People who massage their face at home want a tool that lifts and kneads the skin of cheeks, jaw and neck, without power or charging. We need a hand-held facial massage roller with two freely turning balls. The user holds it roughly parallel to the skin and strokes back and forth. It should gather a fold of skin on one stroke and let it go on the next.

It is used for a few minutes a day in a bathroom, with creams, and wiped with a damp cloth. It must not catch skin or hair. It should look bright and feel solid and cool. It sells in drugstores at the lower end of the middle range, so cost matters at every step.

We assemble and pack ourselves, and have regular suppliers for stamping, turning, rubber, plastics, castings, forgings, painting, plating and catalogue hardware.

| Need | Target or limit |
|---|---|
| Volume | 100,000 a year |
| Size, to fit a toiletry drawer | within 180 × 70 × 45 mm |
| Mass | 110 to 150 g |
| Grip width | 15 to 22 mm |
| Finger room between grip and skin | at least 20 mm |
| Closest gap between the two rolling heads | 5 to 10 mm |
| Rolling at 10 N on both balls | endless, both ways, on creamed skin (friction 0.2) |
| Hard push | 100 N on both balls, no lasting bend |
| Pull on one ball | 50 N, stays on |
| Running gaps beside turning parts | under 1 mm |
| Fall onto tile | 0.8 m, still rolls |
| Nickel release | EU limit for prolonged skin contact |

---

**What makes skin gather**

A ball rolls at right angles to its axle. If that direction is skewed to the stroke, the ball drags skin sideways, and two mirrored balls drag it together or apart. The angles of the axles are therefore the first choice. The brief also wants 20 mm for the fingers.

| Layout | Rolling direction, off the stroke | Finger room | Verdict |
|---|---|---|---|
| Both balls on one cross axle | 0° | depends on the neck | gathers nothing |
| 64° fork in the plane of the grip | 58° | about 6 mm | scrubs more than it rolls; knuckles touch |
| 64° fork, leaned 66° toward the skin | 33° | about 24 mm | chosen |

For the chosen fork, tan(skew) = cos 32° × cos 66° / sin 32° = 0.65. A 10 mm stroke thus asks for 6.5 mm of sideways drift. Pulled tail first, the balls gather; pushed head first, they spread.

The ball centres lie 32 mm out from where the axles meet, so they are 2 × 32 × sin 32° = 33.9 mm apart. Balls of 25.4 mm leave 8.5 mm between them on that line. The collars, nearer the fork, come to 6.4 mm.

**Weight in the hand, without a thick casting**

The grip is an oval of 18.4 × 12.9 mm at its widest. The heads and axles weigh about 26 g, which leaves some 105 g for the handle and its cover. The same volume in ABS would weigh 16 g and the roller about 42 g, far too light. Zinc gives the weight and the cool touch, and it casts and plates well.

Solid zinc fails the other way. The roller would weigh about 165 g, and a 13 mm section invites shrinkage pores that blister the plating. I core the grip from the skin side, leaving 3 mm at the front and about 4 mm at the middle of the flanks. Two full-length halves would also be hollow, but their seam would run along both visible flanks. A flush cover of about 123 mm on the skin side hides it better.

The cover's rim and the handle's rebate share a 2° taper, so the seam is an even 0.1 mm, filled with glue. The rebate locates the cover. Its two 2.7 mm pegs sit loosely in 3 mm holes and only add glue area.

**A bearing inside a closed ball**

| Choice | Against it or for it |
|---|---|
| Screw at the outer end, under a cap | leaves a seam on the dome where cream collects |
| Two miniature ball bearings per ball | 400,000 a year to buy, and they need seals tight against cream and water |
| Acetal bush on a steel axle, ball snapped on last | chosen: runs dry, and the dome stays whole |

The 4.92 mm journal runs in a 5 mm bore for about 13 mm. The load acts at the bush's outer end, so I take four times the mean pressure: 4 × 5 / (13.1 × 4.92) = 0.3 MPa at work and 3 MPa in a hard push. Both are light for acetal.

Skin pressure also pushes the head inward. The bush bears on the axle's 7.5 mm shoulder, which keeps the bush's flange 0.4 mm off the arm. With a bearing friction of 0.2, a ball loaded with 5 N needs about 4.1 N mm to turn, and the lip against hair adds about 0.5. The skin touches it 8 mm from its axis, so it needs a skin friction of 0.12 along its rolling direction, or 0.14 along the stroke, 33° off.

Outward, a washer and an E-ring hold the bush with 0.2 mm of end play. The ball is glued to a collar, and the collar snaps behind two claws on the bush. Six ribs, 0.04 mm tight a side, make bush and collar turn together.

**An axle that takes a hard push**

With 50 N across the ball's centre, the journal root sees 50 × 13.5 / 11.7 = 58 MPa. The shank at the arm's face sees 50 × 15 / 12.3 = 61 MPa. Even soft 304 stainless, which yields at about 200 MPa, would bear that. A fall asks for more, so the axles are age-hardened 17-4 PH, which yields at about 1000. A 4 mm axle would also pass the hard push, but a fall of 510 N would bend it, at 510 × 15 / 6.3 = 1210 MPa. This one bears 1.9 times the bending moment, a reserve for falls. It is also close to the 5 mm limit for a size 3.2 E-ring.

**Facets that can be moulded**

Sixteen corners per ring stand up to 0.24 mm proud of the edges between them, which gives grip and a slight pulse. The ball is cored as wide as its 16 mm mouth allows. The wall is about 2.5 to 3 mm in the dome but 5.3 to 5.5 mm at the equator, which is thick for ABS.

**Materials and processes**

| Piece | Material | Process | What it asks of the shape |
|---|---|---|---|
| Handle | zinc, chromed | die cast, trimmed, seats reamed, polished | parting along the outline, 2° draft in the pocket, soft blends for polishing |
| Back cover | zinc, chromed | die cast, polished with the handles | parting on the crown's edge, drafted rim and pegs |
| Axle, 2 | 17-4 PH stainless | warm headed, knurled, turned, age-hardened | all round one axis, lead-ins at both ends |
| Lip ring, 2 | soft nitrile rubber, 40 Shore A | moulded | lip open to one side, bore smaller than the axle's shoulder |
| Bush, 2 | black acetal | moulded, bore reamed | wall under 3 mm, parting through the claws |
| Collar, 2 | ABS, chromed | moulded | plain drafted bore |
| Ball, 2 | ABS, chromed | moulded in a polished tool | parting on the equator's edges, drafted round-ended core |

At 100,000 a year the tools for casting, heading and moulding are worth having. Glue faces and axle seats are masked from the plating. The ball's sprue runs through its core to the socket floor, so no gate marks the facets or the mouth.

Bought parts per roller are two shim washers of 5 × 7 × 0.5 mm and two DIN 6799 E-rings, size 3.2.

**Assembly: the ball goes on last**

1. Glue the collars into the balls; a key lines up their facets.
2. Glue the cover into the handle and wipe the seam.
3. Press both axles in to their shoulders, and push a lip ring over each shoulder, down to the arm.
4. Add bush and washer, then slide the E-ring in sideways between the claws.
5. Push each ball on along its axle until the claws snap.

**Check against the brief**

| Target | Result |
|---|---|
| Volume | Met: every process suits it |
| Size | Met: about 160 × 59 × 38 mm |
| Mass | Met: 131 g |
| Grip width | Met where it is held: over 15 mm from 40 mm above the tip, 18.4 mm at the widest; the tail below is slimmer |
| Finger room | Met: about 24 mm |
| Gap between heads | Met: 6.4 mm at the collars, 7.0 at the ball mouths |
| Rolling | Met by calculation: bearing and lip need skin friction of 0.14, with the tail down or raised 24°. To be tested with the lip against hair |
| Hard push | Met by calculation when held at mid-grip: axle 61 MPa, arm 12, cored grip about 100 (100 N × 87 mm / 88 mm³, cover not counted), where cast zinc yields at about 210. Not met when held by the thin tail: 25 mm above the tip, the cored section sees about 280 MPa (100 N × 122 mm / 44 mm³, cover not counted). The pocket and the cover must therefore start about 40 mm above the tip, which leaves solid zinc at about 115 MPa in the tail; then to be tested |
| 50 N pull | To be tested at the knurled press fit; the claws' barbs see about 12 MPa (50 N on 4 mm²) |
| Running gaps | Met: 0.4 mm, 0.6 with the end play, 0.8 with that at its limit, closed by the lip |
| Fall | To be tested, and doubtful: 1.03 J stopped in 2 mm is about 510 N, and an axle of work-hardened 304 sets near 400 N. The axles are therefore age-hardened 17-4 PH stainless, dearer to buy and to head: 510 N × 15 / 12.3 = 620 MPa, against a yield of about 1000. A stop in 1 mm would double the force and bend even these a little. The 2 mm is assumed and 510 N is only the mean, so the peak force on axles and seats must be worked out before release, and the axles thickened, with larger E-rings and bushes, if they bend. The drop test must then show that the balls still turn and the zinc seats hold |
| Nickel release | To be tested: chromium lies over a nickel layer |
| Cost | Not costed: suppliers' prices must be added up before tools are ordered |

Weak spots I accept:

- The ball's thick equator makes for a slow cycle and may sink; the first shots must be checked for it, and the mouth and socket widened if it shows.
- The fork is the thickest part of the casting, so the floors of the axle seats may show pores. They are out of sight.
- With every tolerance at its limit, end play may approach 0.4 mm, which can be felt but does no harm.
- Gathering fades as the tail is lifted, and stops at 24°.
- The bearing is not watertight, even behind a lip against hair, so the roller is wiped, not washed.
- The heads cannot be taken apart for repair.
- Wear over years of daily use is to be tested.

**Caught hair**

A hair can enter an open gap of 0.4 mm, wind round the axle and be pulled, which the brief rules out. A soft rubber ring on the axle's shoulder therefore closes the gap, with a lip 0.2 mm thick that rests on the bush's turning flange.

The ring is modelled as it runs. It is moulded with a 7 mm bore, to grip the 7.5 mm shoulder, and with its lip 0.5 mm higher, so that the lip still touches at an end play of 0.4 mm.

The lip must also be light enough for the balls to roll at a skin friction of 0.2. It is a strip about 1 mm wide and 30 mm round, in rubber of about 2 MPa, so bending it down 0.5 mm takes 2 × 30 × 0.2³ × 0.5 / (4 × 1³) = 0.06 N. I allow 0.1 N, as its edge stretches too. Even at a rubber friction of 1, the drag is 0.1 × 5.2 = 0.5 N mm, and the balls roll from a skin friction of 0.14. Before release, the lip must be tested with hair and cream.

design.py (build123d, millimetres) builds the pieces and their assembly, and ends with product, the parts list, where each made piece names the folder of its shop programs. Its other words: bodies: what moves as one, the first standing still; joins: how the copies of a body hold; joints: a tree, each at 0 in the pose drawn; order: each copy with the way it comes from, and how far; show: about six seconds of the product at work; stands: false if it is held, hung or bolted down; yearly: how many are made in a year; spec: the ratings, loads, sizes and flows of such a product.

FILE: design.py
"""Two-ball facial massage roller: a die-cast Y handle, and on each arm a faceted ball on a dry bearing."""

from functools import cache
from math import cos, hypot, radians, sin, tan

from build123d import *


# Grip: oval in section, its tip on the floor
GRIP_OUTLINE = [(0, 0), (2.4, 2), (3.5, 5.5), (5.1, 14), (6.5, 25), (7.9, 42), (8.7, 63), (9.2, 95), (8.9, 115), (8.4, 127)]  # half width, height
NECK_HALF, NECK_Z = GRIP_OUTLINE[-1]
OVAL = 0.7  # thickness to width
TAIL_SWEEP = 5  # the tail curves toward the skin

# Fork
SPREAD = 32  # each axle from the middle plane
LEAN = 66  # the plane of the axles from the grip
FORK = Vector(0, -6, 136.2)  # where the two axes meet
REACH = 32  # from there to a ball's centre
ARM_D, ARM_L, ARM_TAPER = 9.6, 9, 2
NECK_TOP_Z, NECK_DOME = 141.5, 9
CROTCH_BLEND, NECK_BLEND = 7.5, 6
SPLIT_Z = 133  # the grip's loft ends here, and the arms' lofts begin
GRIP_SECTIONS, ARM_SECTIONS = 60, 24

# The grip is cored from the back and closed by a flush cover of the same alloy; glue fills the seam
COVER_OUTLINE = [(3, 18), (6.1, 80), (4.2, 134)]  # half width, height
COVER_SEAT_Y, COVER_GAP, LEDGE = 3.5, 0.1, 1
WALL, DRAFT, CORE_FILLET = 3, 2, 0.5
PEG_ZS, PEG_D, PEG_HOLE_D, PEG_L, PEG_HOLE_L, BOSS_D = (60, 110), 2.7, 3, 3.5, 4, 5.5

# Ball: from here on, heights run along the axle from the ball's centre, and the arm lies below
BALL_R, FACETS, FACET_STEP = 12.7, 16, 18
MOUTH_R, MOUTH_Z = 8, -12.6
DOME_RINGS = [(BALL_R * cos(radians(a)), BALL_R * sin(radians(a))) for a in range(0, 90, FACET_STEP)]
BALL_RINGS = [(MOUTH_R, MOUTH_Z), (10.4, -8.4), (12.1, -4.2), *DOME_RINGS]  # radius, height
SOCKET_D, SOCKET_TOP_Z, SOCKET_ROUND, KEY_R = 14.6, 9.6, 5, 0.9
SEAT_DRAFT, LEAD_IN, ROOT_FILLET = 0.6, 0.3, 0.25

# Collar
COLLAR_T, COLLAR_BEVEL, COLLAR_FACE_R, RIM_TAPER = 1, 0.4, 6.4, 0.03
GLUE_GAP, GLUE_TOP_Z, SPIGOT_TOP_Z, SPIGOT_TOP_D = 0.05, 1, 6.5, 12.8
HUB_D, HUB_CHAMFER = 10.8, 0.2

# Bush
FLANGE_D, FLANGE_T, FLANGE_ROUND, ARM_GAP = 12, 1, 0.4, 0.4
BORE_D, BUSH_TOP_Z, RECESS_D, HUB_PLAY = 5, 0, 9, 0.06  # play a side
RIBS, RIB_R, RIB_GRIP = 6, 1.2, 0.04  # grip a side, light enough to leave the bore its clearance
CLAW_GAP, CLAW_W, CLAW_TIP_D, CATCH_PLAY = 7.6, 5.2, 10.1, 0.25
BARB, BARB_H, BARB_LAND = 0.4, 1.5, 0.4

# Shim washer 5 x 7 x 0.5, and E-ring to DIN 6799 size 3.2 for shafts of 4 to 5
WASHER_D, WASHER_T, END_PLAY = 7, 0.5, 0.2
GROOVE_D, GROOVE_W, CLIP_D, CLIP_T, CLIP_MOUTH = 3.2, 0.65, 7, 0.6, 2.7

# Axle and its seat in the arm
JOURNAL_D, JOURNAL_FILLET, TIP_L = BORE_D - 0.08, 0.4, 1.5
SHOULDER_D, SHOULDER_T = 7.5, 1.5
SEAT_D, SEAT_DEPTH, SEAT_MOUTH_D = 5, 8, 6
SHANK_D, SHANK_L, SHANK_FILLET = SEAT_D + 0.1, 7.5, 0.2  # over the crests of the knurl

# Rubber lip ring on the axle's shoulder, closing the gap between arm and bush
LIP_BORE_D, LIP_SLEEVE_D, LIP_SLEEVE_L, LIP_D, LIP_T = SHOULDER_D - 0.1, 8.4, 1.2, 10.4, 0.2

# The stack on the axle
COLLAR_Z = MOUTH_Z - COLLAR_T
FLANGE_Z = COLLAR_Z - FLANGE_T
ARM_END_Z = FLANGE_Z - ARM_GAP
SHOULDER_Z = ARM_END_Z + SHOULDER_T
SHANK_END_Z = ARM_END_Z - SHANK_L
WASHER_Z = BUSH_TOP_Z + END_PLAY
CLIP_Z = WASHER_Z + WASHER_T
GROOVE_TOP_Z = CLIP_Z + CLIP_T
TIP_Z = GROOVE_TOP_Z + TIP_L
CATCH_Z = SPIGOT_TOP_Z + CATCH_PLAY
CLAW_TOP_Z = CATCH_Z + BARB_H


def head(side):
    """The frame of the ball on the right (1) or left (-1) arm, with z along its axle."""
    axis = Vector(side * sin(radians(SPREAD)), 0, cos(radians(SPREAD))).rotate(Axis.X, -LEAN)
    return Plane(FORK + axis * REACH, x_dir=axis.cross(Vector(0, side, 0)), z_dir=axis)


RIGHT, LEFT = head(1), head(-1)
ARM_ENDS = [frame.offset(ARM_END_Z) for frame in (RIGHT, LEFT)]
PEG_PLANES = [Plane((0, COVER_SEAT_Y, z), z_dir=(0, -1, 0)) for z in PEG_ZS]
GRIP_FLANK = Edge.make_spline([*GRIP_OUTLINE, (NECK_HALF, SPLIT_Z)], tangents=[(1, 0), (0, 1)], scale=False)


def blend(a, b, size):
    """From the distances to two bodies, the distance to both with a fillet of this size between them."""
    return min(a, b) - max(size - abs(a - b), 0) ** 3 / (6 * size**2)


def off_fork(p):
    """How far p lies outside the fork: two tapered arms, blended into each other and into the domed neck."""
    arms = []
    for end in ARM_ENDS:
        back = min((end.origin - p).dot(end.z_dir), ARM_L)
        arms.append((p - end.origin + end.z_dir * back).length - ARM_D / 2 - back * sin(radians(ARM_TAPER)))
    dome = max(1 - (NECK_TOP_Z - p.Z) / NECK_DOME, 0) ** 2
    neck = hypot(p.X, p.Y / OVAL, dome * NECK_HALF) - NECK_HALF
    return blend(blend(*arms, CROTCH_BLEND), neck, NECK_BLEND)


def on_fork(centre, points):
    """The points, moved along their rays from the centre onto the fork's skin."""
    for _ in range(30):
        points = [p - (p - centre).normalized() * (0.7 * off_fork(p)) for p in points]
    return points


def arch(centre, front, out):
    """Points on half an oval, from the front round to the back."""
    return [centre + front * cos(radians(a)) + out * sin(radians(a)) for a in range(0, 181, 10)]


def section(*arches):
    return Wire([Edge.make_spline(points, parameters=list(range(len(points)))) for points in arches])


@cache
def handle_body():
    """The handle's outside: the grip is lofted up from its tip, and each arm on from half of its top to a round end."""
    grip = []
    for k in range(2, GRIP_SECTIONS + 1):
        half, z, _ = GRIP_FLANK @ (sin(radians(90 * k / GRIP_SECTIONS)) ** 2)  # closer together at tip and neck
        centre = Vector(0, TAIL_SWEEP * max(1 - z / NECK_Z, 0) ** 3, z)
        flank = arch(centre, Vector(0, -OVAL * half, 0), Vector(half, 0, 0))
        flank = on_fork(centre, flank) if z > NECK_Z else flank
        grip.append(section(flank, [Vector(-p.X, p.Y, p.Z) for p in flank[::-1]]))

    middle, end, r = (flank[0] + flank[-1]) / 2, ARM_ENDS[0], ARM_D / 2
    crotch = on_fork(middle, arch(middle, flank[-1] - middle, Vector(0, 0, NECK_TOP_Z - SPLIT_Z)))
    rim = [arch(end.origin, end.y_dir * size, end.x_dir * -size) for size in (r, -r)]
    arm = []
    for t in (k / ARM_SECTIONS for k in range(ARM_SECTIONS + 1)):
        inside = centre + (end.origin - centre) * t
        arm.append(section(*(on_fork(inside, [p + (q - p) * t for p, q in zip(*pair)]) for pair in zip((flank, crotch), rim))))

    right = [*Shell.make_loft(arm).faces(), Face(arm[-1])]
    return Solid(Shell([Face(grip[0]), *Shell.make_loft(grip).faces(), *right, *(face.mirror(Plane.YZ) for face in right)]))


def cover_outline(inset=0):
    """The long, round-ended window in the back of the grip, drawn on the cover's seat."""
    with BuildSketch(Plane.XZ.offset(-COVER_SEAT_Y)) as sketch:
        with BuildLine():
            flank = ThreePointArc(*COVER_OUTLINE)
            for end, way in ((0, -1), (1, 1)):
                TangentArc(flank @ end, (-(flank @ end).X, (flank @ end).Y), tangent=(flank % end) * way)
            mirror(flank, Plane.YZ)
        make_face()
        if inset:
            offset(amount=-inset)
    return sketch.sketch


@cache
def grip_core():
    """The room in the back of the grip: a pocket round two bosses, their peg holes, and the cover's rebate."""
    with BuildPart() as core:
        extrude(Pos(Z=LEDGE / 2) * cover_outline(LEDGE), NECK_HALF, dir=(0, -1, 0), taper=DRAFT)  # set high, to core the fork too
        add(Pos(Y=WALL) * handle_body(), mode=Mode.INTERSECT)
        with BuildSketch(*PEG_PLANES):
            Circle(BOSS_D / 2)
        extrude(amount=NECK_HALF, taper=-DRAFT, mode=Mode.SUBTRACT)
        fillet([edge for edge in core.edges() if all(v.Y < COVER_SEAT_Y - CORE_FILLET for v in edge.vertices())], CORE_FILLET)  # round the floor
        with BuildSketch(*PEG_PLANES):
            Circle(PEG_HOLE_D / 2)
        extrude(amount=PEG_HOLE_L, taper=DRAFT)
        extrude(cover_outline(), NECK_HALF, dir=(0, 1, 0), taper=-DRAFT)
    return core.part


def make_handle():
    with BuildPart() as handle:
        add(handle_body())
        add(grip_core(), mode=Mode.SUBTRACT)
        with Locations(*ARM_ENDS):
            CounterSinkHole(SEAT_D / 2, SEAT_MOUTH_D / 2, SEAT_DEPTH, 90)
    return handle.part


def cover_plug():
    """The cover before it is crowned: its rim and pegs taper like the rebate and the holes, so the seam is even."""
    with BuildPart() as plug:
        extrude(cover_outline(COVER_GAP), NECK_HALF, dir=(0, 1, 0), taper=-DRAFT)
        with BuildSketch(*PEG_PLANES):
            Circle(PEG_D / 2)
        extrude(amount=PEG_L, taper=DRAFT)
    return plug.part


def make_cover():
    with BuildPart() as cover:
        add(cover_plug())
        add(handle_body(), mode=Mode.INTERSECT)
    return cover.part


def profile(*corners):
    """A half section of (radius, height) corners, to be revolved about z."""
    return Plane.XZ * Face(Wire.make_polygon(corners))


def corners(rings, stagger):
    """The corners of the facets: each ring is turned from the last by this share of a facet."""
    return [Vector(r, 0, z).rotate(Axis.Z, (k + row * stagger) * 360 / FACETS) for row, (r, z) in enumerate(rings) for k in range(FACETS)]


def ball_body():
    with BuildPart() as body:
        ConvexPolyhedron([*corners(BALL_RINGS, 0.5), (0, 0, BALL_R)])
    return body.part


def seat(d, z):
    """The (radius, height) of a drafted seat that is d across at the collar's face."""
    return d / 2 - (z - COLLAR_Z) * tan(radians(SEAT_DRAFT)), z


def key(gap=0):
    """The round rib along the ball's socket that brings the collar's facets into line."""
    with BuildPart() as rib:
        with BuildSketch(Plane.XY.offset(MOUTH_Z)):
            with Locations((SOCKET_D / 2, 0)):
                Circle(KEY_R + gap)
        extrude(amount=SOCKET_TOP_Z - MOUTH_Z, taper=-SEAT_DRAFT)
    return rib.part


def ball_core():
    """The socket: as wide as the mouth allows, drafted and round-ended."""
    mouth, end = seat(SOCKET_D, MOUTH_Z), (0, SOCKET_TOP_Z)
    with BuildPart() as core:
        with BuildSketch(Plane.XZ):
            with BuildLine():
                FilletPolyline(mouth, seat(SOCKET_D, SOCKET_TOP_Z), end, radius=SOCKET_ROUND)
                Polyline(end, (0, MOUTH_Z), mouth)
            make_face()
        revolve(axis=Axis.Z)
        add(key(), mode=Mode.SUBTRACT)
    return core.part


def make_ball():
    with BuildPart() as ball:
        add(ball_body())
        add(ball_core(), mode=Mode.SUBTRACT)
    return ball.part


def hub_bore():
    """The bush's room in the collar: a lead-in and a plain, drafted bore."""
    return revolve(profile((0, COLLAR_Z), (HUB_D / 2 + HUB_CHAMFER, COLLAR_Z), seat(HUB_D, COLLAR_Z + 2 * HUB_CHAMFER),
                           seat(HUB_D, SPIGOT_TOP_Z), (0, SPIGOT_TOP_Z)), Axis.Z)


def make_collar():
    """The bright ring at the ball's mouth. Its spigot is glued into the ball; the coned end leaves a well for spare glue, and is the claws' catch."""
    spigot = SOCKET_D - 2 * GLUE_GAP
    with BuildPart() as collar:
        revolve(profile((0, MOUTH_Z), seat(spigot, MOUTH_Z), seat(spigot, GLUE_TOP_Z), (SPIGOT_TOP_D / 2, SPIGOT_TOP_Z), (0, SPIGOT_TOP_Z)), Axis.Z)
        add(key(GLUE_GAP), mode=Mode.SUBTRACT)
        ConvexPolyhedron(corners([(MOUTH_R, MOUTH_Z), (MOUTH_R - RIM_TAPER, COLLAR_Z + COLLAR_BEVEL), (COLLAR_FACE_R, COLLAR_Z)], 0))
        add(hub_bore(), mode=Mode.SUBTRACT)
    return collar.part


def claw_room():
    """All that is taken from the bush's outer end to leave two claws, with the washer and the E-ring between them."""
    root = Plane.XY.offset(BUSH_TOP_Z)
    with BuildPart() as room:
        with BuildSketch(root):
            Circle(SOCKET_D / 2)
        extrude(amount=CLAW_TOP_Z - BUSH_TOP_Z, taper=-SEAT_DRAFT)
        with BuildSketch(root):
            with PolarLocations(CLAW_GAP / 2, 2):
                Rectangle(SOCKET_D, CLAW_W, align=(Align.MIN, Align.CENTER))
        extrude(amount=SOCKET_D, taper=SEAT_DRAFT, mode=Mode.SUBTRACT)
        fillet(room.faces().sort_by(Axis.Z)[0].edges().filter_by(GeomType.LINE), ROOT_FILLET)
    return room.part


def bush_body():
    """From the arm outward: the dark flange, the ribbed seat of the collar, and two barbed claws."""
    body, barb = HUB_D - 2 * HUB_PLAY, seat(HUB_D, SPIGOT_TOP_Z)[0] + BARB
    with BuildPart() as bush:
        revolve(profile((0, FLANGE_Z), (FLANGE_D / 2, FLANGE_Z), (FLANGE_D / 2, COLLAR_Z), seat(body, COLLAR_Z), seat(body, CATCH_Z),
                        (barb, CATCH_Z), (barb, CATCH_Z + BARB_LAND), (CLAW_TIP_D / 2, CLAW_TOP_Z), (0, CLAW_TOP_Z)), Axis.Z)
        fillet(bush.faces().sort_by(Axis.Z)[0].edges(), FLANGE_ROUND)
        fillet(bush.edges().filter_by(GeomType.CIRCLE).sort_by_distance((body / 2, 0, COLLAR_Z))[0], ROOT_FILLET)
        with BuildSketch(Plane.XY.offset(MOUTH_Z)):
            with PolarLocations(seat(HUB_D, MOUTH_Z)[0] + RIB_GRIP - RIB_R, RIBS, 180 / RIBS):
                Circle(RIB_R)
        extrude(amount=BUSH_TOP_Z - ROOT_FILLET - MOUTH_Z, taper=SEAT_DRAFT)
        add(claw_room(), mode=Mode.SUBTRACT)
    return bush.part


def bush_bore(mouth=BORE_D / 2, end=BORE_D / 2):
    """The recess in which the axle's shoulder bears, a chamfer that clears the journal's root, and the bore between these radii."""
    chamfer = BORE_D / 2 + JOURNAL_FILLET
    return revolve(profile((0, FLANGE_Z), (RECESS_D / 2, FLANGE_Z), seat(RECESS_D, SHOULDER_Z), (chamfer, SHOULDER_Z),
                           (mouth, SHOULDER_Z + chamfer - mouth), (end, BUSH_TOP_Z), (0, BUSH_TOP_Z)), Axis.Z)


def make_bush():
    with BuildPart() as bush:
        add(bush_body())
        add(bush_bore(), mode=Mode.SUBTRACT)
    return bush.part


def make_axle():
    """From the arm outward: knurled shank, shoulder, journal, and the groove for the E-ring."""
    shank, shoulder, journal, groove = SHANK_D / 2, SHOULDER_D / 2, JOURNAL_D / 2, GROOVE_D / 2
    with BuildPart() as axle:
        revolve(profile((0, SHANK_END_Z), (shank - LEAD_IN, SHANK_END_Z), (shank, SHANK_END_Z + 2 * LEAD_IN), (shank, ARM_END_Z),
                        (shoulder, ARM_END_Z), (shoulder, SHOULDER_Z), (journal, SHOULDER_Z),
                        (journal, GROOVE_TOP_Z - GROOVE_W), (groove, GROOVE_TOP_Z - GROOVE_W), (groove, GROOVE_TOP_Z), (journal, GROOVE_TOP_Z),
                        (journal, TIP_Z - LEAD_IN), (journal - LEAD_IN, TIP_Z), (0, TIP_Z)), Axis.Z)
        for root, radius in (((shank, 0, ARM_END_Z), SHANK_FILLET), ((journal, 0, SHOULDER_Z), JOURNAL_FILLET)):
            fillet(axle.edges().filter_by(GeomType.CIRCLE).sort_by_distance(root)[0], radius)
    return axle.part


def make_lip_ring():
    """A sleeve on the axle's shoulder and a thin lip against the bush's flange, drawn as it runs: it is moulded with a 7 mm bore and the lip 0.5 mm higher."""
    bore, sleeve, lip, top = LIP_BORE_D / 2, LIP_SLEEVE_D / 2, LIP_D / 2, ARM_END_Z + LIP_SLEEVE_L
    with BuildPart() as ring:
        revolve(profile((bore, ARM_END_Z), (sleeve, ARM_END_Z), (lip, FLANGE_Z - LIP_T), (lip, FLANGE_Z),
                        (sleeve, ARM_END_Z + LIP_T), (sleeve, top), (bore, top)), Axis.Z)
    return ring.part


def make_washer():
    with BuildPart() as washer:
        with BuildSketch():
            Circle(WASHER_D / 2)
            Circle(BORE_D / 2, mode=Mode.SUBTRACT)
        extrude(amount=WASHER_T)
    return washer.part


def make_clip():
    with BuildPart() as clip:
        with BuildSketch():
            Circle(CLIP_D / 2)
            Circle(GROOVE_D / 2, mode=Mode.SUBTRACT)
            Rectangle(CLIP_D, CLIP_MOUTH, align=(Align.MIN, Align.CENTER), mode=Mode.SUBTRACT)
        extrude(amount=CLIP_T)
    return clip.part


if __name__ == "__main__":
    ball, collar, bush, axle, washer, clip = make_ball(), make_collar(), make_bush(), make_axle(), make_washer(), make_clip()
    lip_ring = make_lip_ring()
    heads = [RIGHT.location, LEFT.location]
    assembly = Compound(children=[
        Location() * make_handle(),  # Handle-1
        Location() * make_cover(),  # Back cover-1
        *[place * axle for place in heads],  # Axle
        *[place * lip_ring for place in heads],  # Lip ring
        *[place * bush for place in heads],  # Bush
        *[place * Pos(Z=WASHER_Z) * washer for place in heads],  # Thrust washer
        *[place * Pos(Z=CLIP_Z) * Rot(Z=90) * clip for place in heads],  # E-ring
        *[place * collar for place in heads],  # Collar
        *[place * ball for place in heads],  # Ball
    ])

SIDES = [(1, "right ball", RIGHT), (2, "left ball", LEFT)]


def head_steps(n, name, frame):
    """The bearing is completed on its axle; then the ball, with its collar in it, is snapped over it."""
    along = {"from": frame.z_dir, "travel": 30}
    return [*({"put": [copy], **along} for copy in (f"Axle-{n}", f"Lip ring-{n}", f"Bush-{n}", f"Thrust washer-{n}")),
            {"put": [f"E-ring-{n}"], "from": -frame.y_dir, "travel": 10},
            {"group": name, "steps": [{"put": [f"Collar-{n}"]}, {"put": [f"Ball-{n}"], **along}]},
            {"put": [f"@{name}"], **along}]


product = {
    "name": "Facial massage roller",
    "yearly": 100000,
    "pieces": {
        "Handle": {"folder": "handle", "material": "zinc", "finish": "chrome"},
        "Back cover": {"folder": "back_cover", "material": "zinc", "finish": "chrome"},
        "Axle": {"folder": "axle", "material": "stainless steel 17-4 PH", "finish": "stainless steel"},
        "Lip ring": {"folder": "lip_ring", "material": "nitrile rubber", "finish": "black rubber"},
        "Bush": {"folder": "bush", "material": "acetal (POM)", "finish": "black plastic"},
        "Thrust washer": {"bought": "shim washer 5 x 7 x 0.5", "material": "stainless steel 304", "finish": "stainless steel"},
        "E-ring": {"bought": "DIN6799 3.2", "material": "stainless spring steel 301", "finish": "stainless steel"},
        "Collar": {"folder": "collar", "material": "ABS", "finish": "chrome"},
        "Ball": {"folder": "ball", "material": "ABS", "finish": "chrome"},
    },
    "bodies": {"handle": ["Handle-1"], **{name: [f"Bush-{n}", f"Collar-{n}", f"Ball-{n}"] for n, name, _ in SIDES}},
    "joins": [["Back cover-1", "Handle-1", "glue"],
              *(join for n in (1, 2) for join in ([f"Axle-{n}", "Handle-1", "press"], [f"Lip ring-{n}", f"Axle-{n}", "press"], [f"E-ring-{n}", f"Axle-{n}", "snap"],
                                                  [f"Collar-{n}", f"Ball-{n}", "glue"],
                                                  [f"Collar-{n}", f"Bush-{n}", "press"], [f"Collar-{n}", f"Bush-{n}", "snap"]))],
    "joints": [{"name": name, "type": "hinge", "on": "handle", "moves": name, "at": frame.origin, "axis": frame.z_dir} for _, name, frame in SIDES],
    "order": [{"put": ["Handle-1"]}, {"put": ["Back cover-1"], "from": [0, 1, 0], "travel": 15}, *(step for side in SIDES for step in head_steps(*side))],
    "show": [{"move": {"right ball": 540, "left ball": -540}, "seconds": 3}, {"move": {"right ball": 0, "left ball": 0}, "seconds": 3}],
    "stands": False,
    "spec": {"size": [59.5, None, 160], "grams": 131,
             "loads": [load for n, _, frame in SIDES for load in ({"on": f"Ball-{n}", "newtons": 50, "way": [0, -1, 0]},  # half of a hand's full push
                                                                  {"on": f"Ball-{n}", "newtons": 50, "way": frame.z_dir})]},  # a pull on the ball
}
